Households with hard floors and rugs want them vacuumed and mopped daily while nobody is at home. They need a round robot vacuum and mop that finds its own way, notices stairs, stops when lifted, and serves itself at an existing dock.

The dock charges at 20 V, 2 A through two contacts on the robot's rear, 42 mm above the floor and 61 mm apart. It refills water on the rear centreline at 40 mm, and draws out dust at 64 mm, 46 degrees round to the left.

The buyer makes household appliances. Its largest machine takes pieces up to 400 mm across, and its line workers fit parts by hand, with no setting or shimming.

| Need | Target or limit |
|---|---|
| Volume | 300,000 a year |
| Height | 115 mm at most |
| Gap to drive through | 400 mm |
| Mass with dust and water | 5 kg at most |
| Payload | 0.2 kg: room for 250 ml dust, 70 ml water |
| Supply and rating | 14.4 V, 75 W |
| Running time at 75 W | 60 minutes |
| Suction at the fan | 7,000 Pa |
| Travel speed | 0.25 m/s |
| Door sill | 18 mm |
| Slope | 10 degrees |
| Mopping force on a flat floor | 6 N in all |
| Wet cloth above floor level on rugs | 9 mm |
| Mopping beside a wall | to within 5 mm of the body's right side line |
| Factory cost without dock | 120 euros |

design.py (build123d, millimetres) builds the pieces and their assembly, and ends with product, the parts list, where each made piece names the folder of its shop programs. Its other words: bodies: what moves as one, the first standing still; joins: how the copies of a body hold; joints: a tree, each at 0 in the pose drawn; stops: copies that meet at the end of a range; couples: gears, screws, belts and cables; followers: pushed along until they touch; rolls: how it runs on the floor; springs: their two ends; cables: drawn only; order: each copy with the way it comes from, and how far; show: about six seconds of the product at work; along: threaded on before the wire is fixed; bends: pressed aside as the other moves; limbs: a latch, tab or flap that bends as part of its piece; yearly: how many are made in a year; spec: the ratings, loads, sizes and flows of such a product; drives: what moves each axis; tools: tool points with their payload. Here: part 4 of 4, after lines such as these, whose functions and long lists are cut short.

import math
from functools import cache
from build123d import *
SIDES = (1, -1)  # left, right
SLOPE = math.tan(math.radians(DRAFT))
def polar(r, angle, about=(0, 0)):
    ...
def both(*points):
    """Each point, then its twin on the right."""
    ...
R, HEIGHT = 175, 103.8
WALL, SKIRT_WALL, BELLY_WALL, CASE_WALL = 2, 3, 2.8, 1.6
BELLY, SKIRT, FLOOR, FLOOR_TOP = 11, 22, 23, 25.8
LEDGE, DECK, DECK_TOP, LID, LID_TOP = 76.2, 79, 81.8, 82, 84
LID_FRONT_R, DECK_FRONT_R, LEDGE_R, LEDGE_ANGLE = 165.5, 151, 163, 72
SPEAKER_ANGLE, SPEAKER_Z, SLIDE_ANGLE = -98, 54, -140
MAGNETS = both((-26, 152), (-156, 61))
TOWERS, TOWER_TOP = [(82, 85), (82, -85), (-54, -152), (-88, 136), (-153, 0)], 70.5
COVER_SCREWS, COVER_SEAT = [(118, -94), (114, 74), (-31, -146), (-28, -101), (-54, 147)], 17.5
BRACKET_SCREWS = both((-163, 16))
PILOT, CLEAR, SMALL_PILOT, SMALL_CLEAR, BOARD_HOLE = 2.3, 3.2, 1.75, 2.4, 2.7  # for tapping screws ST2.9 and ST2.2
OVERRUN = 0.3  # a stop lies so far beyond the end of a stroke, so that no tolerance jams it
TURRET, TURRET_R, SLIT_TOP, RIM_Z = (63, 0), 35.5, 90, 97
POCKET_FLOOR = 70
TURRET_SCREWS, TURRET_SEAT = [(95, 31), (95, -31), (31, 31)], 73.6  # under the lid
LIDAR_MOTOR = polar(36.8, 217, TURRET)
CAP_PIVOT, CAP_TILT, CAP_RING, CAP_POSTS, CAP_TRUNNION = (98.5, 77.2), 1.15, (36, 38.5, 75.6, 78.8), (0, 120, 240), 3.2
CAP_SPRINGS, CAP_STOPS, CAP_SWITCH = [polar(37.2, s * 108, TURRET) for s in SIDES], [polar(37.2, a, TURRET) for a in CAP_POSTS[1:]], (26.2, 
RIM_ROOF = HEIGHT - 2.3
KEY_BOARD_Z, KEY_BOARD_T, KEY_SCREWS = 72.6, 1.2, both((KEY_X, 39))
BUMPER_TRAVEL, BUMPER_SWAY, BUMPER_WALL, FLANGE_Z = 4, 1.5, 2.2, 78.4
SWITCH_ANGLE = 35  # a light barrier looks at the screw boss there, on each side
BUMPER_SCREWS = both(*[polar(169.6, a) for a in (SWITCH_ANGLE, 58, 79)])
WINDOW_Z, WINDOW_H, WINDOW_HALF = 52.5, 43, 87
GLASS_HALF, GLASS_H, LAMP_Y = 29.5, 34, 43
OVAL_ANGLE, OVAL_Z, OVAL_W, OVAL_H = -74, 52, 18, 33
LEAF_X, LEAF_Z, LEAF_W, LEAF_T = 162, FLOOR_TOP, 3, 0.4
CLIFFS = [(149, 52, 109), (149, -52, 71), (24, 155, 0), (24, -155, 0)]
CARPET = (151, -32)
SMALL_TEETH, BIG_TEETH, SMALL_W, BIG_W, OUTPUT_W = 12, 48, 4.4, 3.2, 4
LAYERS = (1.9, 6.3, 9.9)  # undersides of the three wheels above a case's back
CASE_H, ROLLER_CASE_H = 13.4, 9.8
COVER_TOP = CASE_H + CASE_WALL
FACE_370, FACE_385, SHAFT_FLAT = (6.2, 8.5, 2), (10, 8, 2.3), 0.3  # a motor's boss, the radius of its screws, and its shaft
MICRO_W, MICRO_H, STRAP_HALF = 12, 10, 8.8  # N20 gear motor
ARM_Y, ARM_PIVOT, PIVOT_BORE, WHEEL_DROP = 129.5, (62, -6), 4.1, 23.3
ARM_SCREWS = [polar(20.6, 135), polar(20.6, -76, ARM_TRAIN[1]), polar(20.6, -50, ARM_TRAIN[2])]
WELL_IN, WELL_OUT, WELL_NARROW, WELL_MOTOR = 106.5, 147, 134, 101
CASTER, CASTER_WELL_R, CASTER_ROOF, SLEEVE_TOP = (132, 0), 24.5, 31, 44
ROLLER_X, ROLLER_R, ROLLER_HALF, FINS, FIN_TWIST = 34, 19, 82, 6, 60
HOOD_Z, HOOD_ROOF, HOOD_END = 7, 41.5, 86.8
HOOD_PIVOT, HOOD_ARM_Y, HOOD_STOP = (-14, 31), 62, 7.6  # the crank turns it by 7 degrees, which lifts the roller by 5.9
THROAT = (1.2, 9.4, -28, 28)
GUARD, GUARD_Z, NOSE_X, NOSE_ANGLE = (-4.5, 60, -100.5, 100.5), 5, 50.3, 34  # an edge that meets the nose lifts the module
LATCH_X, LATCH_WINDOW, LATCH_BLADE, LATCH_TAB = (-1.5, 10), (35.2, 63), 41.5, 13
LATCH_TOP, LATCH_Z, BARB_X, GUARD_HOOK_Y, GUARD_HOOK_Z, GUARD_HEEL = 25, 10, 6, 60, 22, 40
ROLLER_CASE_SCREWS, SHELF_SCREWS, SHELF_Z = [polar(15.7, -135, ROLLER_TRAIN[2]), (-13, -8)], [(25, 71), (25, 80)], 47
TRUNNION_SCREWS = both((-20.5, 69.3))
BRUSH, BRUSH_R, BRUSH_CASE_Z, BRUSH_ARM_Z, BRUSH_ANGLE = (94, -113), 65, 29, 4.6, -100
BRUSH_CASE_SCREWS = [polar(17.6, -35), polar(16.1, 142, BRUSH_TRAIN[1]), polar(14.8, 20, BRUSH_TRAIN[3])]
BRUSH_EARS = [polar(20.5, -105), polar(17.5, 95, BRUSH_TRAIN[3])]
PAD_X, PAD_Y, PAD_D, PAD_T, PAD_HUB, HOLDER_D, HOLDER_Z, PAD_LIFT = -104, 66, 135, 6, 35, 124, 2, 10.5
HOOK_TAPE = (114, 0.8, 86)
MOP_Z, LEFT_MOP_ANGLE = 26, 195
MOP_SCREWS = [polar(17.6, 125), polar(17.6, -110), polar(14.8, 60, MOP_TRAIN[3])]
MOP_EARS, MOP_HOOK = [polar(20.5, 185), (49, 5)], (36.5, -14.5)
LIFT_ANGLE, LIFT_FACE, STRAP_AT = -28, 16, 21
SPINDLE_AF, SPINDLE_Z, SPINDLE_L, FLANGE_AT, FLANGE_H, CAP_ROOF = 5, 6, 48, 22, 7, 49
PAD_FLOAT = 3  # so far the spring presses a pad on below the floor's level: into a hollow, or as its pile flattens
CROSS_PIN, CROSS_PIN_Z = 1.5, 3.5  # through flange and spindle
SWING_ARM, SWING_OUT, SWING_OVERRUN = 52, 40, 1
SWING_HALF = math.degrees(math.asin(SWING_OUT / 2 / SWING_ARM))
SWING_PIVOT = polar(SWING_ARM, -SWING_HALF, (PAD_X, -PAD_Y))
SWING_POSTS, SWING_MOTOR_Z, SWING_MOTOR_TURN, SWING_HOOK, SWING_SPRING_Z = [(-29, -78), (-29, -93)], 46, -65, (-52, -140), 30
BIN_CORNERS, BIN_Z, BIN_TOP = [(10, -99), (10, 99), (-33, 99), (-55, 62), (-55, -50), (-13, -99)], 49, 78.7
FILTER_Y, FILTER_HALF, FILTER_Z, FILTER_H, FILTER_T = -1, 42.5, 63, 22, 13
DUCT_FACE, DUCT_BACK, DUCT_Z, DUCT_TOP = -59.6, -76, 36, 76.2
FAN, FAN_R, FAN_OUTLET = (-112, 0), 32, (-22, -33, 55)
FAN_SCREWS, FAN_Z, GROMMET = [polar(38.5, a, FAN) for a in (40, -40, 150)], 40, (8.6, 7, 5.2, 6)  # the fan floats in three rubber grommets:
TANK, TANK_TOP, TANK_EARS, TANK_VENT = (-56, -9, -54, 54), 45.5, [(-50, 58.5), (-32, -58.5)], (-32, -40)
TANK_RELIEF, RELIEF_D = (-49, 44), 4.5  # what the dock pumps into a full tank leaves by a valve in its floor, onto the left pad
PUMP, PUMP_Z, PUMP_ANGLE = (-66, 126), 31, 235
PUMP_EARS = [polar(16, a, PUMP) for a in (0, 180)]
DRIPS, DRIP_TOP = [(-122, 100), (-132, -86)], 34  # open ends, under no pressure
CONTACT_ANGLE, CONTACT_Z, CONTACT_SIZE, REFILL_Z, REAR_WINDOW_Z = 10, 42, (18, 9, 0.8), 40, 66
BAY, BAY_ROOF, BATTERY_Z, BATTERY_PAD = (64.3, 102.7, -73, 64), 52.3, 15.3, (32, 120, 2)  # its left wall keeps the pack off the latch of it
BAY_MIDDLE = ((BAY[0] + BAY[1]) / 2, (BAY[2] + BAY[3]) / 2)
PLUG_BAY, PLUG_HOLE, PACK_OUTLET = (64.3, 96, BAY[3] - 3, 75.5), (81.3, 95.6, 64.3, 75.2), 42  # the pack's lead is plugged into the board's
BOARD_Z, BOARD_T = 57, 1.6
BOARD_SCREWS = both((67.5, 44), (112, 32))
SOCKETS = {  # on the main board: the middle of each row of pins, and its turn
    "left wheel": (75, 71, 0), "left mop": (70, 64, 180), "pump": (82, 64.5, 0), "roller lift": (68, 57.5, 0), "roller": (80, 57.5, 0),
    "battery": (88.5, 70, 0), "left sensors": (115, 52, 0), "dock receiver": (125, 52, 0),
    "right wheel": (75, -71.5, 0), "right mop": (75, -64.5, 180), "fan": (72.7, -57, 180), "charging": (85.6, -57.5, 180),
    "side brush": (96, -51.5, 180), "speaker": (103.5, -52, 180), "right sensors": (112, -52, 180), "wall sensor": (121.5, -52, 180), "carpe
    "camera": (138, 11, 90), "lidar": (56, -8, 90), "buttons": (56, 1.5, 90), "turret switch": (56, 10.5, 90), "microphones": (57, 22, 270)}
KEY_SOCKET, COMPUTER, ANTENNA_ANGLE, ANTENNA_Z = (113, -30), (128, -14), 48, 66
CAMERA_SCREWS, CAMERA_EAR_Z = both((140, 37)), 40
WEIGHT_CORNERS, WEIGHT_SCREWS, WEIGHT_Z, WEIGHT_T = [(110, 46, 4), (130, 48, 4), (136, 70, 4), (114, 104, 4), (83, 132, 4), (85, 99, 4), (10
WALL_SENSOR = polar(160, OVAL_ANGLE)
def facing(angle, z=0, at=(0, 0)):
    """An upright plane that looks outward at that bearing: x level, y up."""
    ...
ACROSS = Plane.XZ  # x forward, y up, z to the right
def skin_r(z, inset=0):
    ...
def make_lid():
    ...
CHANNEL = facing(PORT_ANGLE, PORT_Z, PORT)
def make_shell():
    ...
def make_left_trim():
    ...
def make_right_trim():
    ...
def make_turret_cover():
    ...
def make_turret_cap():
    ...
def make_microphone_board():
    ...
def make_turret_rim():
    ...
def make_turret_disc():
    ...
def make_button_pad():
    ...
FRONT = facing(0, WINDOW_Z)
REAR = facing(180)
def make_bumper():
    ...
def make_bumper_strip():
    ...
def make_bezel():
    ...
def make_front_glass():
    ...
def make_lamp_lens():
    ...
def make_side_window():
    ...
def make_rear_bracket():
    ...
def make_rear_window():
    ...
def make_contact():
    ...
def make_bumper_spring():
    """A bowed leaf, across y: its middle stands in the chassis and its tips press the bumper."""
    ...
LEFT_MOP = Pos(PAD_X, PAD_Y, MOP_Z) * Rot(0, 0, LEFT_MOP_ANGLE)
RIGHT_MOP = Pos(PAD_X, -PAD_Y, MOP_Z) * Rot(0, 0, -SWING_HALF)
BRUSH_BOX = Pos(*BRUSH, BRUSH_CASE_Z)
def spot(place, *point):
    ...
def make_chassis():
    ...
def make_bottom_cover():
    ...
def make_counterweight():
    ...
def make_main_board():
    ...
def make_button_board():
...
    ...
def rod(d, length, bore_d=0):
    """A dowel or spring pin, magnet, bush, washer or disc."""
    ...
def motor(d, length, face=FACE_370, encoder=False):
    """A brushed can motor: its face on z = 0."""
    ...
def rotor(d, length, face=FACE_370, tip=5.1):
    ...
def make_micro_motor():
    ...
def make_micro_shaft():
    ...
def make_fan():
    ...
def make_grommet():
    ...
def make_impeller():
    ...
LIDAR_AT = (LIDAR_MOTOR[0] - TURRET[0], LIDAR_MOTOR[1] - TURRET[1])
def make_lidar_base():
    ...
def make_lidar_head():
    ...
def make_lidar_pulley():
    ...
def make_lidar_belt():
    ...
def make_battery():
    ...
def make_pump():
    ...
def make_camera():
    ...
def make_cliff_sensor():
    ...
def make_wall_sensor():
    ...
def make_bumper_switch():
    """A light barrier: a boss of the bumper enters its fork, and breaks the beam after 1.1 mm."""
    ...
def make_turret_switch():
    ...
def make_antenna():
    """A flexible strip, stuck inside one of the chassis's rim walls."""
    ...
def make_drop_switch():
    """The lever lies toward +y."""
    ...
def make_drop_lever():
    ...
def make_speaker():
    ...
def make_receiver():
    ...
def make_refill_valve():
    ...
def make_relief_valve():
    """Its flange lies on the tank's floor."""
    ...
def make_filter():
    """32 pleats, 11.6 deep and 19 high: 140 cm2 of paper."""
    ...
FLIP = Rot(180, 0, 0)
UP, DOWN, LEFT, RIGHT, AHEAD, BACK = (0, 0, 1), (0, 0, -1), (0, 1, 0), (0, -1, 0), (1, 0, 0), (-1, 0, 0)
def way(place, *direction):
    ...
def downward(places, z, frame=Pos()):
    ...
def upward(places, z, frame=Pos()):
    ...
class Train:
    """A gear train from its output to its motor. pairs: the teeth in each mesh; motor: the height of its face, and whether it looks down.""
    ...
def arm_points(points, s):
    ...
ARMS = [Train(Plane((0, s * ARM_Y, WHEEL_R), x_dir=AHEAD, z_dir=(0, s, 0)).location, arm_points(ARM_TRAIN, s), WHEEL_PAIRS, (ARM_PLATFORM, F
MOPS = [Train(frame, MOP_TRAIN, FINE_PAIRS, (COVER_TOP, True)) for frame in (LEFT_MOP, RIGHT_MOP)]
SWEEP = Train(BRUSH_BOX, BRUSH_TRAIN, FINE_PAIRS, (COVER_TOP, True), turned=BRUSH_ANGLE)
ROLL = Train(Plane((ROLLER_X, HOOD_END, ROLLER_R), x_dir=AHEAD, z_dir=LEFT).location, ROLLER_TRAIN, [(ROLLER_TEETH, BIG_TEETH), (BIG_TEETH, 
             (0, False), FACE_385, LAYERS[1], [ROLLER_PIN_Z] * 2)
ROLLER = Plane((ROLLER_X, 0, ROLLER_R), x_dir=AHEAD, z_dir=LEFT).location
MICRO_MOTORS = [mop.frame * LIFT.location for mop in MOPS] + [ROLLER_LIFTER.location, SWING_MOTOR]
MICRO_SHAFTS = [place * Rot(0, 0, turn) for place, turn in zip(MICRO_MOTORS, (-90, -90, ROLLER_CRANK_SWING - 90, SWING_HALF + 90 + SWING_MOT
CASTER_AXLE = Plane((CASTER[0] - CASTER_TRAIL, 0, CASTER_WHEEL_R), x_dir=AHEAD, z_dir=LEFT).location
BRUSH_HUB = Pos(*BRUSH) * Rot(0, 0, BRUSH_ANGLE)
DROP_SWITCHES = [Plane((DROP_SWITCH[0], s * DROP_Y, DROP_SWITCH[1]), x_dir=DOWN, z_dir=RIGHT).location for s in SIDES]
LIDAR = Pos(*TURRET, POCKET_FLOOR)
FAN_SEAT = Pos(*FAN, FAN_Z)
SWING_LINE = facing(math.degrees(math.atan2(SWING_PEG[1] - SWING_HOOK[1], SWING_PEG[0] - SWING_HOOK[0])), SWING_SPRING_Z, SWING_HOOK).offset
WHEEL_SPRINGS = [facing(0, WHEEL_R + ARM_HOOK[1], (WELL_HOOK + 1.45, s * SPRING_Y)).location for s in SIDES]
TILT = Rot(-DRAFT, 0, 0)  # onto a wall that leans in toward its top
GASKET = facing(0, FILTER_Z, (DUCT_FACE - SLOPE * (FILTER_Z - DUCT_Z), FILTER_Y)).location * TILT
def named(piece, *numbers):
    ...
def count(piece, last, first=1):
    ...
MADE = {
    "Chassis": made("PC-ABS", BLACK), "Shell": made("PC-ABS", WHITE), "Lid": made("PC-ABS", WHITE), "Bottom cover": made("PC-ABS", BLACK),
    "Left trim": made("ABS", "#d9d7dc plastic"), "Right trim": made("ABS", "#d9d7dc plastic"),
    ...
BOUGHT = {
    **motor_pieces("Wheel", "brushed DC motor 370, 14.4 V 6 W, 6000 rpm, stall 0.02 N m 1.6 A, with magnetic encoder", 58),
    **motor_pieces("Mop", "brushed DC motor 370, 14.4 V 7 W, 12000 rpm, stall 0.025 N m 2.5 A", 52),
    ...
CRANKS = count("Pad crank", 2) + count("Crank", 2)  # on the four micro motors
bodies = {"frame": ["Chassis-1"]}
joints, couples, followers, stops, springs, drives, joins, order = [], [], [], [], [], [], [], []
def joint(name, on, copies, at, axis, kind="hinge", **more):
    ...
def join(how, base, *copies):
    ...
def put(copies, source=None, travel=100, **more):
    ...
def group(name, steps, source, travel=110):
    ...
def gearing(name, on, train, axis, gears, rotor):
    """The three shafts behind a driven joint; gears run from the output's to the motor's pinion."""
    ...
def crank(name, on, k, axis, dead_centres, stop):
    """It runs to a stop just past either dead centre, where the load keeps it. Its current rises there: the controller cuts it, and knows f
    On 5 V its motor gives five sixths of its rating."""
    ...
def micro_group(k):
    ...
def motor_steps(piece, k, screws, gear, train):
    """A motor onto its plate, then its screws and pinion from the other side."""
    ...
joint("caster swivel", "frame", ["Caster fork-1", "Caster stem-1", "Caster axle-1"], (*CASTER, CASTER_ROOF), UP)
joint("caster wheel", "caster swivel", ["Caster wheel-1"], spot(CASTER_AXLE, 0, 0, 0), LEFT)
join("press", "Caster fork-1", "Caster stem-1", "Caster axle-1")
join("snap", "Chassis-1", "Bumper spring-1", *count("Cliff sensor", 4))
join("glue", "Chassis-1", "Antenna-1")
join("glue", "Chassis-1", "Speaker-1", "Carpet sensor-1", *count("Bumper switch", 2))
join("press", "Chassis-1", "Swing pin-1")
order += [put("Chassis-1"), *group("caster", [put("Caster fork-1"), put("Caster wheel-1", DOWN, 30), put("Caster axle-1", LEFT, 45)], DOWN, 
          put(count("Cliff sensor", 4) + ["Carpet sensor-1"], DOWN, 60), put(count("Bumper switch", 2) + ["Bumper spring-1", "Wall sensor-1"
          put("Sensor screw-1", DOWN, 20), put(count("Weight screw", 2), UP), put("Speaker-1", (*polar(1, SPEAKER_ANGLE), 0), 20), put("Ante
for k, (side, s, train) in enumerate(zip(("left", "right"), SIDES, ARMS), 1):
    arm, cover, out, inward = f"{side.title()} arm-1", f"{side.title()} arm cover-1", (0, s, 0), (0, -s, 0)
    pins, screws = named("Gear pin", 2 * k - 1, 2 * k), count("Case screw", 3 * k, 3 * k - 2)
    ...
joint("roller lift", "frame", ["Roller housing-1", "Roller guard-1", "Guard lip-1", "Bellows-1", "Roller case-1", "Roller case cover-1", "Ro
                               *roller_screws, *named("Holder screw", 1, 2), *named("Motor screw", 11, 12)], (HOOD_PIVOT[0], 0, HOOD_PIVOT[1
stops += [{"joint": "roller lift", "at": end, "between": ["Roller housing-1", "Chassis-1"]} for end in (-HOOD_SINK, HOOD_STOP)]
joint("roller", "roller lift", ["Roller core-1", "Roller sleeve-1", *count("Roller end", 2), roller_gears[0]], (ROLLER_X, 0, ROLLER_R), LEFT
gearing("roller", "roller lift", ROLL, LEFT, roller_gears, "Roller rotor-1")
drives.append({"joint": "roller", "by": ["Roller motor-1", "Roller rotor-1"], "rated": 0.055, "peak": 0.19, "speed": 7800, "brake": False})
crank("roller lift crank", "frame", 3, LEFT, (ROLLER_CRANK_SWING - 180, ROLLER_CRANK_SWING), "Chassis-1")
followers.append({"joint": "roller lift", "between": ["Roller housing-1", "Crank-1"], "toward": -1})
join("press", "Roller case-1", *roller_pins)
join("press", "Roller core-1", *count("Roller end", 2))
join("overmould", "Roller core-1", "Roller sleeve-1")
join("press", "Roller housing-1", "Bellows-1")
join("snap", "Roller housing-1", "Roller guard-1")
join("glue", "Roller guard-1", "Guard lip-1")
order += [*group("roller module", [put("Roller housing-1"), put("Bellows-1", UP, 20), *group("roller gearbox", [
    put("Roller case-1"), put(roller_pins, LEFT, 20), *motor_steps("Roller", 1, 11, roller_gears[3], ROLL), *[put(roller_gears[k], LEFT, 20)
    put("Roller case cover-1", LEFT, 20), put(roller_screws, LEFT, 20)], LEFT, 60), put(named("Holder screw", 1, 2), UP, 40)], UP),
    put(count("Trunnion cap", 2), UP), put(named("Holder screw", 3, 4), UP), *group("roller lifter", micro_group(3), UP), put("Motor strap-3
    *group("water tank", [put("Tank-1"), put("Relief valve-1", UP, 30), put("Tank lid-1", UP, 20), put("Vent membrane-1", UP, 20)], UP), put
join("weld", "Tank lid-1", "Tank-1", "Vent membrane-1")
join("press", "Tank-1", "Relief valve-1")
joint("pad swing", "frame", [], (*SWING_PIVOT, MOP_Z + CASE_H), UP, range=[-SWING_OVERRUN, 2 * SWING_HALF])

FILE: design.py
stops += [{"joint": "pad swing", "at": end, "between": ["Right mop case-1", "Chassis-1"]} for end in (-SWING_OVERRUN, 2 * SWING_HALF)]
springs.append({"copy": "Swing spring-1", "from": ["frame", spot(SWING_LINE, 0, 0, 0)], "to": ["pad swing", spot(SWING_LINE, 0, 0, SWING_SPRING[2])]})
crank("pad swing crank", "frame", 4, UP, (0, 180 + 2 * SWING_HALF), "Swing bracket-1")
followers.append({"joint": "pad swing", "between": ["Right mop case-1", "Crank-2"], "toward": 1})
for k, (side, s, on, train) in enumerate(zip(("left", "right"), SIDES, ("frame", "pad swing"), MOPS), 1):
    box, cover, pins, screw = f"{side.title()} mop case-1", f"Mop cover-{k}", named("Gear pin", 2 * k + 3, 2 * k + 4), f"Case screw-{6 + k}"
    gears = [f"Mop gear-{k}", *named("Fine gear", 2 * k - 1, 2 * k), f"Fine pinion-{k}"]
    cap_screws, strap_screws = named("Cap screw", 2 * k - 1, 2 * k), named("Strap screw", 2 * k - 1, 2 * k)
    bodies[on] += [box, cover, screw, *pins, *cap_screws, *strap_screws, *named("Motor screw", 2 * k + 3, 2 * k + 4), *(f"{piece}-{k}" for piece in ("Mop motor", "Micro motor", "Motor strap", "Spring cap", "Mop spring"))]
    joint(f"{side} pad", on, [gears[0]], spot(train.frame, 0, 0, LAYERS[0]), UP)
    gearing(f"{side} pad", on, train, UP, gears, f"Mop rotor-{k}")
    drives.append({"joint": f"{side} pad", "by": [f"Mop motor-{k}", f"Mop rotor-{k}"], "rated": 0.16, "peak": 0.35, "speed": 1140, "brake": False})
    joint(f"{side} pad lift", f"{side} pad", [f"{piece}-{k}" for piece in ("Spindle", "Lift flange", "Cross pin", "Thrust washer", "Pad holder", "Pad magnet", "Hook tape", "Mop pad")], spot(train.frame, 0, 0, LAYERS[0]), UP, "slide",
          range=[-PAD_FLOAT - OVERRUN, PAD_LIFT + OVERRUN], lifted=True)  # at 0 the floor bears the pad
    stops += [{"joint": f"{side} pad lift", "at": end, "between": [f"Lift flange-{k}", other]} for end, other in ((-PAD_FLOAT - OVERRUN, gears[0]), (PAD_LIFT + OVERRUN, f"Spring cap-{k}"))]
    springs.append({"copy": f"Mop spring-{k}", "from": [on, spot(train.frame, 0, 0, CAP_ROOF)], "to": [f"{side} pad lift", spot(train.frame, 0, 0, CAP_ROOF - MOP_SPRING[2])]})
    crank(f"{side} pad lift crank", on, k, way(MICRO_MOTORS[k - 1], 0, 0, 1), (0, 180), cover)
    followers.append({"joint": f"{side} pad lift", "between": [f"Lift flange-{k}", CRANKS[k - 1]], "toward": -1})
    join("press", box, *pins)
    join("press", f"Cross pin-{k}", f"Spindle-{k}", f"Lift flange-{k}")
    join("magnet", f"Spindle-{k}", f"Pad magnet-{k}")
    join("glue", f"Pad holder-{k}", f"Pad magnet-{k}", f"Hook tape-{k}")
    join("press", f"Pad holder-{k}", f"Mop pad-{k}")  # the hub only centres the pad; the hook tape holds and turns it
    order += group(f"{side} mop drive", [
        put(box), put(pins, UP, 30), *[put(gear, UP, 30) for gear in gears[:3]], *group(f"{side} mop cover", [put(cover), *motor_steps("Mop", k, 2 * k + 3, gears[3], train)], UP, 30), put(screw, UP, 50),
        *group(f"{side} lifter", micro_group(k), UP, 50), put(f"Motor strap-{k}", UP, 50), put(strap_screws, UP, 50), *group(f"{side} spindle", [put(f"Spindle-{k}"), put(f"Lift flange-{k}", UP, 20), put(f"Cross pin-{k}", way(train.frame, 0, 1, 0), 20)], UP, 70),
        put(f"Thrust washer-{k}", UP, 40), put(f"Mop spring-{k}", UP, 40), put(f"Spring cap-{k}", UP, 50), put(cap_screws, UP, 50)], UP)
order += [put(named("Mount screw", 3, 4), UP), put("Swing spring-1", (*polar(1, -150), 0), 10),
          *group("swing motor", [put("Swing bracket-1"), put(["Micro motor-4", "Micro shaft-4"], UP, 20), put(count("Micro screw", 2), DOWN, 20), put("Crank-2", DOWN, 20)], UP), put(named("Holder screw", 5, 6), UP)]

# Side brush
brush_gears = ["Brush gear-1", *named("Fine gear", 5, 6), "Fine pinion-3"]
joint("side brush", "frame", [brush_gears[0], "Brush hub-1", *count("Tuft", 3)], (*BRUSH, BRUSH_CASE_Z), UP)
gearing("side brush", "frame", SWEEP, UP, brush_gears, "Brush rotor-1")
drives.append({"joint": "side brush", "by": ["Brush motor-1", "Brush rotor-1"], "rated": 0.04, "peak": 0.16, "speed": 1080, "brake": False})
join("press", "Brush case-1", *named("Gear pin", 9, 10))
join("snap", "Brush gear-1", "Brush hub-1")
join("glue", "Brush hub-1", *count("Tuft", 3))
order += [*group("brush drive", [put("Brush case-1"), put(named("Gear pin", 9, 10), UP, 30), *[put(gear, UP, 50) for gear in brush_gears[:3]],
                                 *group("brush cover", [put("Brush case cover-1"), *motor_steps("Brush", 1, 9, brush_gears[3], SWEEP)], UP, 30), put(count("Case screw", 11, 9), UP, 40)], UP), put(named("Mount screw", 5, 6), UP)]

# Air, docking face and electrics
joint("fan", "frame", ["Impeller-1"], (*FAN, FAN_Z + 18), UP)
drives.append({"joint": "fan", "by": ["Fan-1", "Impeller-1"], "rated": 0.009, "peak": 0.014, "speed": 216000, "brake": False})
join("glue", "Fan duct-1", "Duct gasket-1", "Plenum gasket-1", "Fan gasket-1")
join("press", "Fan-1", *count("Grommet", 3))
join("glue", "Dust channel-1", "Port gasket-1")
join("glue", "Fan-1", "Exhaust duct-1")
join("glue", "Rear bracket-1", "Rear window-1", "Refill valve-1", *count("Contact", 2))
join("glue", "Rear window-1", "Receiver-1")
order += [*group("suction duct", [put("Fan duct-1"), put("Duct gasket-1", AHEAD, 20), put("Plenum gasket-1", DOWN, 20), put("Fan gasket-1", UP, 20)], UP),
          *group("blower", [put(["Fan-1", "Impeller-1"]), put(count("Grommet", 3), DOWN, 20), put("Exhaust duct-1", RIGHT, 20)], UP), put(count("Fan washer", 3), UP), put(count("Fan screw", 3), UP),
          *group("emptying duct", [put("Dust channel-1"), put("Port gasket-1", way(CHANNEL.location, 0, 0, -1), 20)], UP),
          *group("docking face", [put("Rear bracket-1"), put(["Rear window-1", "Refill valve-1"], AHEAD, 30), put("Receiver-1", AHEAD, 20), put(count("Contact", 2), BACK, 20)], UP), put(count("Bracket screw", 2), DOWN, 20),
          put("Camera-1", UP), put(named("Mount screw", 7, 8), UP), put("Main board-1", UP), put(count("Board screw", 4), UP)]

# Shell, lidar and bumper
joint("lidar", "frame", ["Lidar head-1"], (*TURRET, POCKET_FLOOR + 8), UP)
joint("lidar motor", "frame", ["Lidar pulley-1"], (*LIDAR_MOTOR, POCKET_FLOOR), UP)
couples.append({"follows": "lidar motor", "drive": "lidar", "between": ["Lidar pulley-1", "Lidar head-1"], "belt": "Lidar belt-1"})
drives.append({"joint": "lidar", "by": ["Lidar base-1", "Lidar pulley-1"], "rated": 0.003, "peak": 0.01, "speed": 1800, "brake": False})
joint("turret cap", "frame", ["Turret cap-1", "Turret rim-1", "Turret disc-1", "Microphone board-1"], (CAP_PIVOT[0], 0, CAP_PIVOT[1]), RIGHT, range=[0, CAP_TILT])
stops += [{"joint": "turret cap", "at": end, "between": ["Turret cap-1", other]} for end, other in ((0, "Turret cover-1"), (CAP_TILT, "Shell-1"))]
springs += [{"copy": f"Cap spring-{k}", "from": ["frame", [*at, POCKET_FLOOR]], "to": ["turret cap", [*at, CAP_RING[2]]]} for k, at in enumerate(CAP_SPRINGS, 1)]
joint("bumper", "frame", ["Bumper-1", "Bumper strip-1", "Bezel-1", "Front glass-1", "Side window-1", *count("Lamp lens", 2), *count("Strip screw", 6)], (DECK_FRONT_R, 0, FLANGE_Z), BACK, "slide",
      range=[0, BUMPER_TRAVEL])  # it floats on its pegs: a knock from the side moves it 1.5 across and as far back, and trips that side's switch
stops += [{"joint": "bumper", "at": end, "between": ["Bumper-1", "Shell-1"]} for end in (0, BUMPER_TRAVEL)]
join("glue", "Shell-1", "Left trim-1", "Right trim-1", *count("Shell magnet", 4))
join("glue", "Turret rim-1", "Turret cap-1", "Turret disc-1", "Microphone board-1")  # the board's tape seals each microphone to its port
join("glue", "Shell-1", "Turret switch-1")
join("glue", "Bumper-1", "Bezel-1", "Side window-1")
join("glue", "Bezel-1", "Front glass-1", *count("Lamp lens", 2))
order += [*group("top", [put("Shell-1"), put(["Left trim-1", "Right trim-1"], AHEAD, 20), put(count("Shell magnet", 4), UP, 20), put("Button pad-1", DOWN, 30), put("Button board-1", DOWN, 30), put(count("Button screw", 2), DOWN, 30),
                         put("Turret switch-1", UP, 30)], UP), put(count("Shell screw", 5), DOWN),
          # The leads of buttons, turret switch, lidar and microphones are now plugged in through the hatch.
          put(count("Cap spring", 2), UP, 30), put(["Lidar base-1", "Lidar head-1", "Lidar pulley-1", "Lidar belt-1"], UP, 50),
          *group("turret", [put("Turret cap-1"), *group("crown", [put("Turret rim-1"), put("Microphone board-1", DOWN, 20), put("Turret disc-1", UP, 20)], UP, 20)], UP, 50),
          put("Turret cover-1", UP, 50), put(count("Turret screw", 3), UP, 40),
          {"group": "bumper unit", "steps": [put("Bumper-1"), put("Bezel-1", BACK, 30), put("Side window-1", (*polar(-1, OVAL_ANGLE), 0), 20), put(["Front glass-1", *count("Lamp lens", 2)], AHEAD, 20)]},
          put("@bumper unit", path=[[0, 0, 3.5], [190, 0, 0]]),  # over its pegs
          put("Bumper strip-1", DOWN, 40), put(count("Strip screw", 6), DOWN, 30)]

# From below, then bin and lid
join("glue", "Bottom cover-1", "Battery pad-1")
join("snap", "Bin-1", "Bin lid-1")
join("glue", "Bin lid-1", "Lid gasket-1")
join("glue", "Bin lid-1", "Bin handle-1")
join("glue", "Bin-1", "Bin flap-1")  # along its lower edge only: the robot's suction shuts it, and the dock's bends it open
join("glue", "Bin flap-1", "Flap plate-1")
join("press", "Bin-1", "Filter-1")  # with the lid off, a finger pushes it out from inside
join("glue", "Lid-1", *count("Lid magnet", 4))
for k in range(1, 5):
    join("magnet", f"Shell magnet-{k}", f"Lid magnet-{k}")
order += [put("Battery-1", DOWN, 60), *group("belly", [put("Bottom cover-1"), put("Battery pad-1", UP, 20)], DOWN, 40), put(count("Cover screw", 5), DOWN, 30),
          *group("brush roller", [put("Roller core-1"), put("Roller sleeve-1", LEFT, 170), put("Roller end-1", LEFT, 20), put("Roller end-2", RIGHT, 20), put("Roller bush-1", LEFT, 20), put("Roller bush-2", RIGHT, 20)], DOWN, 60),
          *group("guard", [put("Roller guard-1"), put("Guard lip-1", DOWN, 20)], DOWN, 40),
          *group("whisk", [put("Brush hub-1"), *[put(f"Tuft-{k}", (*polar(1, BRUSH_ANGLE + a), 0), 20) for k, a in enumerate(BRUSH_ARMS, 1)]], DOWN, 30)]
for k in (1, 2):
    order += group(f"mop {k}", [put(f"Pad holder-{k}"), put(f"Pad magnet-{k}", UP, 20), put(f"Hook tape-{k}", DOWN, 20), put(f"Mop pad-{k}", DOWN, 20)], DOWN, 30)
order += [*group("dust bin", [put("Bin-1"), put("Filter-1", BACK, 20), *[put(copy, way(ON_PORT, 0, 0, 1), 20) for copy in ("Bin flap-1", "Flap plate-1")],
                             *group("bin cover", [put("Bin lid-1"), put("Lid gasket-1", DOWN, 30), put("Bin handle-1", UP, 20)], UP, 30)], UP, 60),
          *group("top lid", [put("Lid-1"), put(count("Lid magnet", 4), DOWN, 20)], UP, 40)]

# Electrics
# Rails:  battery 14.4 V (12 to 16.8), 6.4 Ah, through its protection board and a 10 A fuse
#         motors 14.4 V 6 A, 10 A at the limits, switched by two P-channel FETs that are on only while the controller enables it and feeds its watchdog; any button stops the drives
#         5 V 3 A and 3.3 V 1 A from two TPS54302 buck converters, behind a latch: the middle button switches it on, the controller holds it and lets it go. Off, the pack gives 0.05 mA
#         dock 20 V 2 A from the two rear contacts to a CN3704 charger, which reads the pack's thermistor, and by a diode to the converters
# Drives: wheel motors (1.6 A stall, encoder in the same lead) each on a DRV8871 bridge (3.6 A), which limits it to 1.36 A
#         mop motors (2.5 A) and side brush motor (0.6 A) each on a DRV8870 bridge, which limits them to 0.92 and 0.44 A; the controller reads their shunts, and stops one that jams
#         roller motor (5 A) on two low-side FETs, cut at 2.6 A by their shunt; fan (3.1 A) on the motor rail by two contacts to a pole, with PWM and tachometer wires
#         pad lift, roller lift and swing motors (0.4 A) each on a DRV8837 bridge from 5 V, with a shunt that tells the end of a stroke; pump on a FET from 5 V; speaker on a PAM8302
# Inputs: on the computer module (5 V): camera (8-bit video port), lidar (serial), four microphones (I2S), Wi-Fi antenna, and a serial line to the controller
#         on the STM32F103 controller (3.3 V): cliff, wall and carpet sensors, bumper, turret and drop switches, dock receiver and buttons
# Each motor and sensor comes on its lead, with crimped contacts that click into the socket's keyed plug; the looms lie between the fences on the wheel wells.
PLUG_Z, LANE = 61, 77.3  # where the leads end inside the plugs on the main board; the height at which the looms run under the deck


def route(d, corners, finish="black", to="frame", twin=False):
    """A cable through its corners, bent round each with three diameters' radius. Its last bend and its end ride on the body 'to'.
    A twin is a red and a black wire side by side, together d wide."""
    points = [Vector(corner) for corner in corners]
    legs = [(b - a).normalized() for a, b in zip(points, points[1:])]
    across = legs[0].cross(Vector(LEFT)).normalized() * d / 4 if twin else Vector()
    stations = [(points[0], legs[0], across)]
    for corner, before, after in zip(points[1:], legs, legs[1:]):
        angle = before.get_angle(after)
        reach, turned = (3 * d + 0.3) * math.tan(math.radians(angle / 2)), across.rotate(Axis((0, 0, 0), before.cross(after)), angle)
        stations += [(corner - before * reach, before, across), (corner + after * reach, after, turned)] if reach > 0.5 else [(corner, (before + after).normalized(), turned)]
        across = turned
    stations.append((points[-1], legs[-1], across))
    return [{"d": d / 2 if twin else d, "finish": f"{colour} rubber",
             "through": [[to if k >= len(stations) - 2 else "frame", [round(v, 2) for v in at + aside * s], [round(v, 3) for v in along]] for k, (at, along, aside) in enumerate(stations)]}
            for colour, s in ((("red", -1), ("black", 1)) if twin else ((finish, 0),))]


def lead(socket, offset, d, rise, *corners, **more):
    """A lead that rises from its place along one of the main board's sockets."""
    x, y, turn = SOCKETS[socket]
    x, y = (x, y + offset) if turn == 90 else (x + offset, y)
    return route(d, [(x, y, PLUG_Z), (x, y, rise), *corners], **more)


def ribbon(*colours):
    """Each core's place along a plug of 1.25 mm pitch, and its colour."""
    return [(1.25 * (k - (len(colours) - 1) / 2), colour) for k, colour in enumerate(colours)]


cables = [
    *[wire for at, d, low, colour in ((-4, 1, 24, "white"), (0, 1.9, 20.5, "black"), (4, 1.9, 17, "red")) for x, y, _ in [SOCKETS["battery"]]
      for wire in route(d, [(x + at, y, BOARD_Z - 2.4), (x + at, y, low), (72 - at, BAY[3] + 3, low), (72 - at, BAY[3] + 3, PACK_OUTLET)], colour)],  # battery: thermistor, minus and plus
    *lead("charging", -1, 1.6, 75, (62, -50, 76), (36, -82, 77), (20, -108, LANE), (-17.6, -108, LANE), (-62.5, -55.7, LANE), (-84, -38, LANE), (-116, -22, 76.4), (-142, 16.5, 73), (-160, 30.5, 65.9), (-160.5, 30.4, 42), (-171.3, 30.4, 42), finish="red"),  # left contact
    *lead("charging", 1, 1.6, 77.5, (63, -53, 77.5), (38, -84, LANE), (21.5, -109.8, LANE), (-18.6, -109.8, LANE), (-63.7, -57.2, LANE), (-85, -41, LANE), (-124, -30, 75), (-160, -30.4, 72), (-160, -30.4, 42), (-171.3, -30.4, 42)),  # right contact
    *lead("left wheel", -3, 2.4, LANE, (68, 104.6, LANE), (40, 104, LANE), (40, 103.4, 67), (51.5, 103.4, 51.5), (53, 103.4, 49), to="left suspension"),  # left wheel motor
    *lead("right wheel", -3, 2.4, LANE, (68, -104.6, LANE), (40, -104, LANE), (40, -103.4, 67), (51.5, -103.4, 51.5), (53, -103.4, 49), to="right suspension"),  # right wheel motor
    *lead("left mop", -2, 2.2, 72, (71, 82, 73), (71.5, 96, LANE), (69.5, 110, LANE), (-44, 110, LANE), (-88, 50, 76.5), (-112, 45, 74), (-124.8, 45.1, 73), twin=True),  # left mop motor
    *lead("right mop", 0, 2.2, 68.3, (77, -74, 70), (74, -92, LANE), (71, -109.5, LANE), (28, -118.5, LANE), (-32, -119, LANE), (-51.5, -112, 76.5), (-57, -88, 74.6), (-66.7, -76.4, 73), to="pad swing", twin=True),  # right mop motor
    *lead("left mop", 2, 1.6, 69, (76.5, 78, 69), (75, 92, LANE), (72.5, 113.2, LANE), (-48, 113.2, LANE), (-94.5, 87, LANE), (-140, 84, 70), (-150, 77.5, 52), (-144.9, 75.4, 49.4), twin=True),  # left lift motor
    *lead("right mop", 4, 1.6, 66.5, (91, -78, 66.5), (87.4, -95.6, LANE), (70.6, -112.2, LANE), (28, -121.3, LANE), (-48, -123, LANE), (-64, -128, 62), (-68.2, -110, 49), (-77.4, -98.5, 49), to="pad swing", twin=True),  # right lift motor
    *lead("right mop", -4, 1.6, 66.9, (56, -80, 69), (40, -95.5, LANE), (26, -116, LANE), (-26, -115, 77.8), (-41, -98, 76.3), (-41.7, -87, 71.5), twin=True),  # swing motor
    *lead("roller", 0, 2.4, 71, (65, 45.5, 68), (53, 35, 58.8), (46, 40, 55), (46, 49, 55.7), to="roller lift", twin=True),  # roller motor
    *lead("roller lift", 0, 1.6, 69.2, (59.5, 42, 62), (24, 40, 52), (12, 45, 46.7), (-8, 62, 47.2), (-24, 100.5, 44.1), (-34, 98.6, 37.1), twin=True),  # roller lift motor
    *lead("side brush", 1, 1.8, 70, (104, -66, 69), (117.4, -70.1, 64), twin=True),  # side brush motor
    *lead("fan", 0, 3, 72, (42, -88, LANE), (24, -112.6, LANE), (-19, -112.6, LANE), (-66, -61, 77), (-81, -50, 73), (-88, -28, 71.3), (-97, -7, 72)),  # fan
    *lead("pump", -1, 1.6, 70, (92, 84, 72), (90, 98, LANE), (72, 116.5, LANE), (-44, 117, LANE), (-54, 121, 76), (-62, 124, 72), twin=True),  # pump
    *lead("speaker", 0, 1.4, 70, (92, -96, LANE), (70, -115, LANE), (60, -125, LANE), (46, -133.5, LANE), (22, -139, LANE), (-8, -156, LANE), (-10, -158, 58), (-13, -165.5, 54), twin=True),  # speaker
    *lead("dock receiver", 0, 1.4, 72.3, (95, 98, 78), (71, 119.5, 77.6), (-20, 120.4, LANE), (-44, 124, 77.1), (-80.5, 118, LANE), (-140.5, 72, 77.1), (-158, 30, 72.2), (-166, 4, 68)),  # dock receiver
    *lead("left wheel", 5, 1.2, 68, (92, 74, 67), (96, 98, 72), (84, 112, LANE), (70, 123, LANE), (46, 130, LANE), (29, 129.5, 78), (26.6, 124.9, 75.1), twin=True),  # left drop switch
    *lead("left sensors", -2.5, 1.4, 70, (98, 102, LANE), (70, 126.5, LANE), (46, 139, LANE), (26, 143, LANE), (24, 155, LANE), (24, 155, 35)),  # left cliff sensor
    *lead("left sensors", 0, 1.2, 68, (130, 92, 60), (131, 93.6, 32.8), twin=True),  # left bumper switch
    *lead("left sensors", 2.5, 1.4, 67, (132, 60, 67), (148, 54, 62), (148, 54, 35)),  # left front cliff sensor
    *lead("right wheel", 5, 1.2, 67.1, (94.5, -76.5, 61.7), (97, -97, 70), (84, -107.5, 76), (70, -119, 76.3), (46, -127.5, 76.5), (29, -129.5, 78), (26.6, -124.9, 75.1), twin=True),  # right drop switch
    *lead("right sensors", -2.5, 1.4, 72, (98, -99, LANE), (70, -122.5, LANE), (46, -138, LANE), (26, -142, LANE), (24, -155, LANE), (24, -155, 35)),  # right cliff sensor
    *lead("wall sensor", 0, 1.4, 74, (102, -100, LANE), (70, -125.5, LANE), (46, -140.3, LANE), (35, -143, LANE), (36, -154, LANE), (42, -155, 69.8)),  # wall sensor
    *lead("right sensors", 0, 1.2, 67, (104, -70, 62), (108, -94, 56), (131, -93.6, 50), (131, -93.6, 32.8), twin=True),  # right bumper switch
    *lead("right sensors", 2.5, 1.4, 67, (130, -59, 68), (148, -54, 62), (148, -54, 35)),  # right front cliff sensor
    *lead("carpet sensor", 0, 1.4, 66, (141, -55, 66.3), (141, -52.5, 46), (133, -38.5, 31), (139.5, -30, 29), (146.2, -31, 28)),  # carpet sensor
    # These four are long enough to be plugged in through the hatch.
    *[core for at, colour in ribbon("red", "black", "white", "white")
      for core in lead("lidar", at, 0.8, 66.4, *[(x, y + at, z) for x, y, z in ((20, -8, 66.4), (20, -8, 52.5), (49, -22, 52.5), (49, -22, 61), (42.4, -22, 61))], finish=colour)],  # lidar
    *[core for at, colour in ribbon("red", "white", "white", "white", "black")
      for core in lead("buttons", at, 0.8, 67, *[(x, y + at, z) for x, y, z in ((78, 2, 67.3), (88, 8, 65), (100, -10, 64), (*KEY_SOCKET, 64), (*KEY_SOCKET, 71))], finish=colour)],  # buttons
    *lead("turret switch", 0, 1, 66.4, (24, 12, 66), (22, 12, 55), (29.6, 0, 55), (29.6, 0, 70.4), (28.2, 0, 71.6)),  # turret switch
    *route(0.3, [(53, 22, 59.6), (20, 22, 59.6), (20, 28.5, 66), (46.6, 28.5, 66), (46.6, 28.5, 99.6), (46.5, 9, 99.6)], "white", "turret cap"),  # microphones
    *route(0.3, [(141, 11, 59.6), (144.6, 11, 59.6), (144.6, 11, 72), (151, 11, 72), (151, 11, 68)], "white"),  # camera
    *route(1.1, [(COMPUTER[0] + 9, COMPUTER[1] + 9, 61.5), (COMPUTER[0] + 9, COMPUTER[1] + 9, 67), (139, 45, 70), (128, 70, 72), (120, 100, 68), (*polar(160.5, ANTENNA_ANGLE - 4), ANTENNA_Z)], "grey"),  # antenna
    *route(4, [(-166.9, 9, 40), (-166.9, 24, 40), (-150, 27, 33), (-128, 29.5, 31.5), (-102, 36.5, 31.5), (-86, 48, 38.5), (-64, 48, 38.5)], "white"),  # refill hose
    *route(4, [(-64, 48, 29.5), (-77, 48, 29.5), (-77, 70, 30), (-82, 92.7, 38), (-70.8, 108.6, 38)], "white"),  # feed hose
    *route(4, [(-80.7, 115.5, 38), (-87.9, 105.1, 38), (-103.5, 96.5, 47), (-122, 100, 47), (-122, 100, DRIP_TOP)], "white"),  # left drip hose
    *route(4, [(-75.8, 112.1, 38), (-86.3, 97.2, 38), (-114.5, 89.5, 59), (-146, 67.5, 62.5), (-159, 24.5, 54), (-162, -12.5, 54), (-153, -38, 66), (-141, -62, 73), (-132, -86, 72), (-132, -86, DRIP_TOP)], "white"),  # right drip hose
]

product = {
    "name": "Robot vacuum and mop",
    "yearly": 300000,
    "pieces": {**{piece: {"folder": piece.lower().replace(" ", "_"), **entry} for piece, entry in MADE.items()}, **BOUGHT},
    "bodies": bodies, "joins": joins, "joints": joints, "stops": stops, "couples": couples, "followers": followers, "springs": springs, "drives": drives,
    "limbs": [{"name": f"{side} guard latch", "of": "Roller guard-1", "at": [LATCH_X[0], s * (LATCH_BLADE + 0.4), LATCH_TOP - 3], "axis": [-s, 0, 0], "range": [0, 5],
               "box": [[x, y, z] for x, y, z in zip((LATCH_X[0] - 0.5, LATCH_X[1] + 0.5), sorted((s * (LATCH_BLADE - 2), s * (LATCH_BLADE + LATCH_TAB + 2))), (GUARD_Z - 1, LATCH_TOP - 3))]} for side, s in zip(("left", "right"), SIDES)],
    "bends": [["Bumper spring-1", "Bumper-1"], ["Bellows-1", "Bin-1"], ["Mop pad-2", "Mop pad-1"]] + [[tuft, other] for tuft in count("Tuft", 3) for other in ("Roller sleeve-1", "Roller guard-1", "Tyre-2")],
    "rolls": {"along": list(AHEAD), "wheels": [["left wheel", "Tyre-1"], ["right wheel", "Tyre-2"], ["caster wheel", "Caster wheel-1"]]},
    "tools": [{"on": "Bin-1", "at": [-22, 0, 62], "payload_kg": 0.2}],
    "cables": cables,
    "order": order,
    "show": [{"move": {"roll": 180, "lidar": 720, "roller": 1080, "side brush": 540, "left pad": 540, "right pad": -540, "fan": 1440}, "seconds": 2, "steady": True},
             {"move": {"roll": 320, "lidar": 1260, "roller": 1800, "side brush": 900, "left pad": 900, "right pad": -900, "fan": 2520, "pad swing crank": 225}, "seconds": 1.5, "steady": True},
             {"move": {"roll": 400, "lidar": 1620, "roller": 2520, "side brush": 1260, "left pad": 1260, "right pad": -1260, "fan": 3240, "pad swing crank": 0}, "seconds": 1.2, "steady": True},
             {"move": {"roll": 300, "lidar": 2160, "left pad lift crank": 180, "right pad lift crank": 180, "roller lift crank": 61}, "seconds": 1.5}],
    "spec": {"size": [None, None, HEIGHT], "grams": 4300, "volts": 14.4, "watts": 75,
             "flows": [{"of": "air", "bar": 0.07, "in": [(THROAT[0] + THROAT[1]) / 2, 0, HOOD_ROOF - 1], "out": [-36, FILTER_Y, FILTER_Z], "bore": 8},
                       {"of": "air", "bar": 0.07, "in": [DUCT_FACE - 1, FILTER_Y, FILTER_Z], "out": [FAN[0] + FAN_OUTLET[0], FAN_OUTLET[1] - EXHAUST_L + 2, FAN_OUTLET[2]], "bore": 8}]},
}

if __name__ == "__main__":
    def copies(piece, places):
        return [place * piece for place in places]

    def each(trains, place):
        return [one for train in trains for one in place(train)]

    frames = [train.frame for train in MOPS]
    screw_s, screw_m, screw_l = tapping(2.2, 6.5), tapping(2.2, 9.5), tapping(2.9, 9.5)
    magnet = rod(6, 2)
    assembly = Compound(children=[
        make_chassis(),  # Chassis-1
        make_shell(),  # Shell-1
        make_lid(),  # Lid-1
        make_bottom_cover(),  # Bottom cover-1
        make_left_trim(),  # Left trim-1
        make_right_trim(),  # Right trim-1
        *copies(magnet, downward(MAGNETS, DECK)),  # Lid magnet
        *copies(magnet, downward(MAGNETS, DECK - 2)),  # Shell magnet
        *copies(screw_l, upward(TOWERS, TOWER_TOP - WALL)),  # Shell screw
        *copies(screw_l, upward(COVER_SCREWS, COVER_SEAT)),  # Cover screw
        make_turret_cover(),  # Turret cover-1
        make_turret_cap(),  # Turret cap-1
        *copies(make_cap_spring(), downward(CAP_SPRINGS, POCKET_FLOOR)),  # Cap spring
        Pos(*CAP_SWITCH, POCKET_FLOOR) * make_turret_switch(),  # Turret switch-1
        Pos(*TURRET, RIM_ROOF) * FLIP * make_microphone_board(),  # Microphone board-1
        Pos(*TURRET) * make_turret_rim(),  # Turret rim-1
        Pos(*TURRET, HEIGHT - 0.5) * make_turret_disc(),  # Turret disc-1
        *copies(screw_m, downward(TURRET_SCREWS, TURRET_SEAT)),  # Turret screw
        LIDAR * make_lidar_base(),  # Lidar base-1
        LIDAR * make_lidar_head(),  # Lidar head-1
        LIDAR * Pos(*LIDAR_AT) * make_lidar_pulley(),  # Lidar pulley-1
        LIDAR * make_lidar_belt(),  # Lidar belt-1
        make_button_pad(),  # Button pad-1
        Pos(0, 0, KEY_BOARD_Z) * make_button_board(),  # Button board-1
        *copies(screw_s, upward(KEY_SCREWS, KEY_BOARD_Z)),  # Button screw
        make_bumper(),  # Bumper-1
        make_bumper_strip(),  # Bumper strip-1

        *copies(screw_m, upward(BUMPER_SCREWS, SKIRT - 1.5)),  # Strip screw
        Pos(LEAF_X, 0, LEAF_Z) * make_bumper_spring(),  # Bumper spring-1
        *copies(make_bumper_switch(), [Pos(*at, FLOOR_TOP) * Rot(0, 0, s * SWITCH_ANGLE) * Pos(0, s * BUMPER_SWAY) for at, s in zip(BUMPER_SCREWS, SIDES)]),  # Bumper switch
        make_bezel(),  # Bezel-1
        make_front_glass(),  # Front glass-1
        *copies(make_lamp_lens(), [FRONT.location * Pos(s * LAMP_Y, -1.5, math.sqrt(skin_r(WINDOW_Z, BUMPER_WALL + 1.6) ** 2 - LAMP_Y ** 2)) for s in SIDES]),  # Lamp lens
        Rot(0, 0, OVAL_ANGLE) * make_side_window(),  # Side window-1
        make_rear_bracket(),  # Rear bracket-1
        *copies(screw_l, upward(BRACKET_SCREWS, FLOOR)),  # Bracket screw
        make_rear_window(),  # Rear window-1
        *copies(make_contact(), [facing(180 + s * CONTACT_ANGLE, CONTACT_Z).offset(skin_r(CONTACT_Z, 0.9)).location for s in SIDES]),  # Contact
        REAR.location * Pos(0, REFILL_Z, 171.85) * make_refill_valve(),  # Refill valve-1
        facing(0, REAR_WINDOW_Z).offset(-170.55).location * make_receiver(),  # Receiver-1
        Pos(0, 0, BOARD_Z) * make_main_board(),  # Main board-1
        *copies(screw_s, downward(BOARD_SCREWS, BOARD_Z + BOARD_T)),  # Board screw
        Pos(*BAY_MIDDLE, BATTERY_Z) * make_battery(),  # Battery-1
        Pos(*BAY_MIDDLE, BELLY + BELLY_WALL) * make_battery_pad(),  # Battery pad-1
        make_antenna(),  # Antenna-1
        make_camera(),  # Camera-1
        *copies(make_cliff_sensor(), [Pos(x, y) * Rot(0, 0, turn) for x, y, turn in CLIFFS]),  # Cliff sensor
        Pos(*CARPET, 17.2) * rod(10, 12),  # Carpet sensor-1
        Pos(*WALL_SENSOR, FLOOR_TOP) * Rot(0, 0, OVAL_ANGLE) * make_wall_sensor(),  # Wall sensor-1
        Pos(*WALL_SENSOR, FLOOR) * FLIP * screw_m,  # Sensor screw-1
        *copies(make_drop_switch(), DROP_SWITCHES),  # Drop switch
        *copies(make_drop_lever(), DROP_SWITCHES),  # Drop lever
        facing(SPEAKER_ANGLE, SPEAKER_Z).offset(165 - SLOPE * (SPEAKER_Z - FLOOR_TOP)).location * TILT * make_speaker(),  # Speaker-1
        Pos(0, 0, WEIGHT_Z) * make_counterweight(),  # Counterweight-1
        *copies(tapping(2.9, 22), downward(WEIGHT_SCREWS, WEIGHT_Z + WEIGHT_T)),  # Weight screw
        Pos(*CASTER) * make_caster_fork(),  # Caster fork-1
        CASTER_AXLE * make_caster_wheel(),  # Caster wheel-1
        CASTER_AXLE * make_caster_axle(),  # Caster axle-1
        Pos(*CASTER, SLEEVE_TOP + 0.2) * FLIP * make_caster_stem(),  # Caster stem-1
        ARMS[0].frame * make_left_arm(),  # Left arm-1
        ARMS[1].frame * make_right_arm(),  # Right arm-1
        ARMS[0].frame * make_left_arm_cover(),  # Left arm cover-1
        ARMS[1].frame * make_right_arm_cover(),  # Right arm cover-1
        *copies(make_pivot_pin(), [arm.frame * Pos(*arm_points([ARM_PIVOT], s)[0], WELL_OUT + WALL - ARM_Y) * FLIP for arm, s in zip(ARMS, SIDES)]),  # Pivot pin
        *copies(make_wheel_spring(), WHEEL_SPRINGS),  # Wheel spring
        *copies(make_hub(), [arm.frame for arm in ARMS]),  # Hub
        *copies(make_tyre(), [arm.frame for arm in ARMS]),  # Tyre
        *copies(make_axle(), [arm.frame for arm in ARMS]),  # Axle
        *copies(rod(9, 8, 5), [arm.shaft(0, BUSH_Z) for arm in ARMS]),  # Axle bush
        *copies(make_axle_gear(), [arm.shaft(0, LAYERS[0]) for arm in ARMS]),  # Axle gear
        *copies(make_wheel_gear(), each(ARMS, Train.gears)),  # Wheel gear
        *copies(make_wheel_pinion(), [arm.pinion for arm in ARMS]),  # Wheel pinion
        *copies(motor(24.4, 30.8, encoder=True), [arm.motor for arm in ARMS]),  # Wheel motor
        *copies(rotor(24.4, 30.8), [arm.rotor for arm in ARMS]),  # Wheel rotor
        LEFT_MOP * make_left_mop_case(),  # Left mop case-1
        RIGHT_MOP * make_right_mop_case(),  # Right mop case-1
        *copies(make_mop_cover(), frames),  # Mop cover
        *copies(make_spring_cap(), frames),  # Spring cap
        *copies(screw_m, each(frames, lambda frame: downward(MOP_SCREWS[:2], COVER_TOP + CASE_WALL, frame))),  # Cap screw
        *copies(motor(24.4, 30.8), [mop.motor for mop in MOPS]),  # Mop motor
        *copies(rotor(24.4, 30.8), [mop.rotor for mop in MOPS]),  # Mop rotor
        *copies(make_mop_gear(), [mop.shaft(0, LAYERS[0]) for mop in MOPS]),  # Mop gear
        *copies(make_spindle(), [frame * Pos(0, 0, SPINDLE_Z - MOP_Z) for frame in frames]),  # Spindle
        *copies(make_lift_flange(), [frame * Pos(0, 0, FLANGE_AT) for frame in frames]),  # Lift flange
        *copies(rod(CROSS_PIN, 8, 0.9), [frame * Pos(0, 4, FLANGE_AT + CROSS_PIN_Z) * ACROSS.location for frame in frames]),  # Cross pin
        *copies(rod(14, 0.5, 8.3), [frame * Pos(0, 0, FLANGE_AT + 2) for frame in frames]),  # Thrust washer
        *copies(make_mop_spring(), [frame * Pos(0, 0, CAP_ROOF - MOP_SPRING[2]) for frame in frames]),  # Mop spring
        *copies(make_pad_holder(), [frame * Pos(0, 0, -MOP_Z) for frame in frames]),  # Pad holder
        *copies(rod(5, 3), downward(both((PAD_X, PAD_Y)), SPINDLE_Z - 3)),  # Pad magnet
        *copies(rod(*HOOK_TAPE), downward(both((PAD_X, PAD_Y)), PAD_T - HOOK_TAPE[1])),  # Hook tape
        *copies(make_mop_pad(), downward(both((PAD_X, PAD_Y)), 0)),  # Mop pad
        Pos(*SWING_PIVOT, FLOOR + 1.5) * rod(4, 20),  # Swing pin-1
        make_swing_bracket(),  # Swing bracket-1
        SWING_LINE * make_swing_spring(),  # Swing spring-1
        *copies(make_micro_motor(), MICRO_MOTORS),  # Micro motor
        *copies(make_micro_shaft(), MICRO_SHAFTS),  # Micro shaft
        *copies(make_pad_crank(), MICRO_SHAFTS[:2]),  # Pad crank
        *copies(make_crank(), MICRO_SHAFTS[2:]),  # Crank
        *copies(pan_head(1.6, 3, 3.2, 1.3, 0.3), [SWING_MOTOR * Pos(s * 4.5, 0, CASE_WALL) for s in SIDES]),  # Micro screw
        *copies(make_motor_strap(), [place * Pos(0, MICRO_H / 2, LIFT_FACE - STRAP_AT) * Rot(-90, 0, 0) for place in MICRO_MOTORS[:3]]),  # Motor strap
        *copies(screw_s, [place * Pos(s * STRAP_HALF, MICRO_H / 2 + WALL, LIFT_FACE - STRAP_AT) * Rot(-90, 0, 0) for place in MICRO_MOTORS[:3] for s in SIDES]),  # Strap screw
        BRUSH_BOX * make_brush_case(),  # Brush case-1
        BRUSH_BOX * make_brush_case_cover(),  # Brush case cover-1
        SWEEP.motor * motor(24.4, 18.4),  # Brush motor-1
        SWEEP.rotor * rotor(24.4, 18.4),  # Brush rotor-1
        SWEEP.shaft(0, LAYERS[0]) * make_brush_gear(),  # Brush gear-1
        BRUSH_HUB * make_brush_hub(),  # Brush hub-1
        *copies(make_tuft(), [BRUSH_HUB * Rot(0, 0, a) for a in BRUSH_ARMS]),  # Tuft
        make_roller_housing(),  # Roller housing-1
        make_roller_guard(),  # Roller guard-1
        Plane((ROLLER_X - 18.2, 0, GUARD_Z), x_dir=AHEAD, z_dir=LEFT).location * make_guard_lip(),  # Guard lip-1
        make_bellows(),  # Bellows-1
        *copies(make_trunnion_cap(), downward(TRUNNION_SCREWS, HOOD_PIVOT[1] + 2.1)),  # Trunnion cap
        ROLLER * make_roller_core(),  # Roller core-1
        ROLLER * make_roller_sleeve(),  # Roller sleeve-1
        *copies(make_roller_end(), [ROLLER * turn * Pos(0, 0, CORE_HALF) for turn in (Pos(), FLIP)]),  # Roller end
        *copies(rod(12, 3, 8), [ROLLER * turn * Pos(0, 0, CORE_HALF + 1.65) for turn in (Pos(), FLIP)]),  # Roller bush
        ROLL.frame * make_roller_case(),  # Roller case-1
        ROLL.frame * make_roller_case_cover(),  # Roller case cover-1
        ROLL.motor * motor(27.7, 37.8, FACE_385),  # Roller motor-1
        ROLL.rotor * rotor(27.7, 37.8, FACE_385, LAYERS[1] + BIG_W),  # Roller rotor-1
        ROLL.pinion * make_roller_pinion(),  # Roller pinion-1
        ROLL.shaft(0, LAYERS[0]) * make_roller_gear(),  # Roller gear-1
        ROLL.shaft(1, LAYERS[0]) * make_roller_idler(),  # Roller idler-1
        *copies(make_fine_gear(), each([*MOPS, SWEEP], Train.gears) + [ROLL.shaft(2, LAYERS[1])]),  # Fine gear
        *copies(make_fine_pinion(), [train.pinion for train in (*MOPS, SWEEP)]),  # Fine pinion
        *copies(make_gear_pin(), each([*ARMS, *MOPS, SWEEP, ROLL], lambda train: train.pins)),  # Gear pin
        *copies(pan_head(2.5, 4, 5, 2.1, 0.4), each([*ARMS, *MOPS, SWEEP, ROLL], lambda train: train.motor_screws)),  # Motor screw
        *copies(screw_s, [place for arm, s in zip(ARMS, SIDES) for place in downward(arm_points(ARM_SCREWS, s), COVER_TOP, arm.frame)] + each(frames, lambda frame: downward(MOP_SCREWS[2:], COVER_TOP, frame))
                + downward(BRUSH_CASE_SCREWS, COVER_TOP, BRUSH_BOX) + downward(ROLLER_CASE_SCREWS, ROLLER_CASE_H + CASE_WALL, ROLL.frame)),  # Case screw
        *copies(screw_s, downward(SHELF_SCREWS, SHELF_Z + WALL) + downward(TRUNNION_SCREWS, HOOD_PIVOT[1] + 2.1 + WALL) + downward(SWING_POSTS, SWING_MOTOR_Z)),  # Holder screw
        *copies(screw_l, downward(TANK_EARS, TANK_TOP) + downward(MOP_EARS, CASE_H, LEFT_MOP) + downward(BRUSH_EARS, CASE_H, BRUSH_BOX) + downward(CAMERA_SCREWS, CAMERA_EAR_Z + 2)),  # Mount screw
        make_bin(),  # Bin-1
        make_bin_lid(),  # Bin lid-1
        Pos(0, 0, BIN_TOP + BIN_WALL) * make_bin_handle(),  # Bin handle-1
        Pos(0, 0, BIN_TOP - LID_SEAL[2]) * make_lid_gasket(),  # Lid gasket-1
        ON_PORT * Pos(0, -FLAP_DROP, -FLAP_DEPTH) * make_bin_flap(),  # Bin flap-1
        ON_PORT * Pos(0, 0, FLAP[2] - FLAP_DEPTH) * make_flap_plate(),  # Flap plate-1
        FILTER.offset(BIN_BACK - FILTER_T).location * make_filter(),  # Filter-1
        make_fan_duct(),  # Fan duct-1
        GASKET * make_duct_gasket(),  # Duct gasket-1
        FAN_SEAT * make_fan(),  # Fan-1
        FAN_SEAT * make_impeller(),  # Impeller-1
        Pos(0, 0, DUCT_Z - PLENUM_SEAL[2]) * make_plenum_gasket(),  # Plenum gasket-1
        Pos(*FAN, DUCT_Z + WALL) * make_fan_gasket(),  # Fan gasket-1
        *copies(make_grommet(), downward(FAN_SCREWS, DUCT_Z + WALL)),  # Grommet
        *copies(rod(7, 0.5, CLEAR), downward(FAN_SCREWS, DUCT_Z + WALL + GROMMET[3])),  # Fan washer
        *copies(tapping(2.9, 16), downward(FAN_SCREWS, DUCT_Z + WALL + GROMMET[3] + 0.5)),  # Fan screw
        facing(-90, FAN_OUTLET[2], (FAN[0] + FAN_OUTLET[0], FAN_OUTLET[1])).location * make_exhaust_duct(),  # Exhaust duct-1
        CHANNEL.location * make_dust_channel(),  # Dust channel-1
        CHANNEL.offset(CHANNEL_START - PORT_SEAL[2]).location * make_port_gasket(),  # Port gasket-1
        make_tank(),  # Tank-1
        Pos(*TANK_RELIEF, FLOOR_TOP + 1.8) * make_relief_valve(),  # Relief valve-1
        make_tank_lid(),  # Tank lid-1
        Pos(*TANK_VENT, TANK_TOP + 1.7) * rod(8, 0.3),  # Vent membrane-1
        Pos(*PUMP, PUMP_Z) * make_pump(),  # Pump-1
        *copies(screw_l, downward(PUMP_EARS, PUMP_Z + 2)),  # Pump screw
    ])
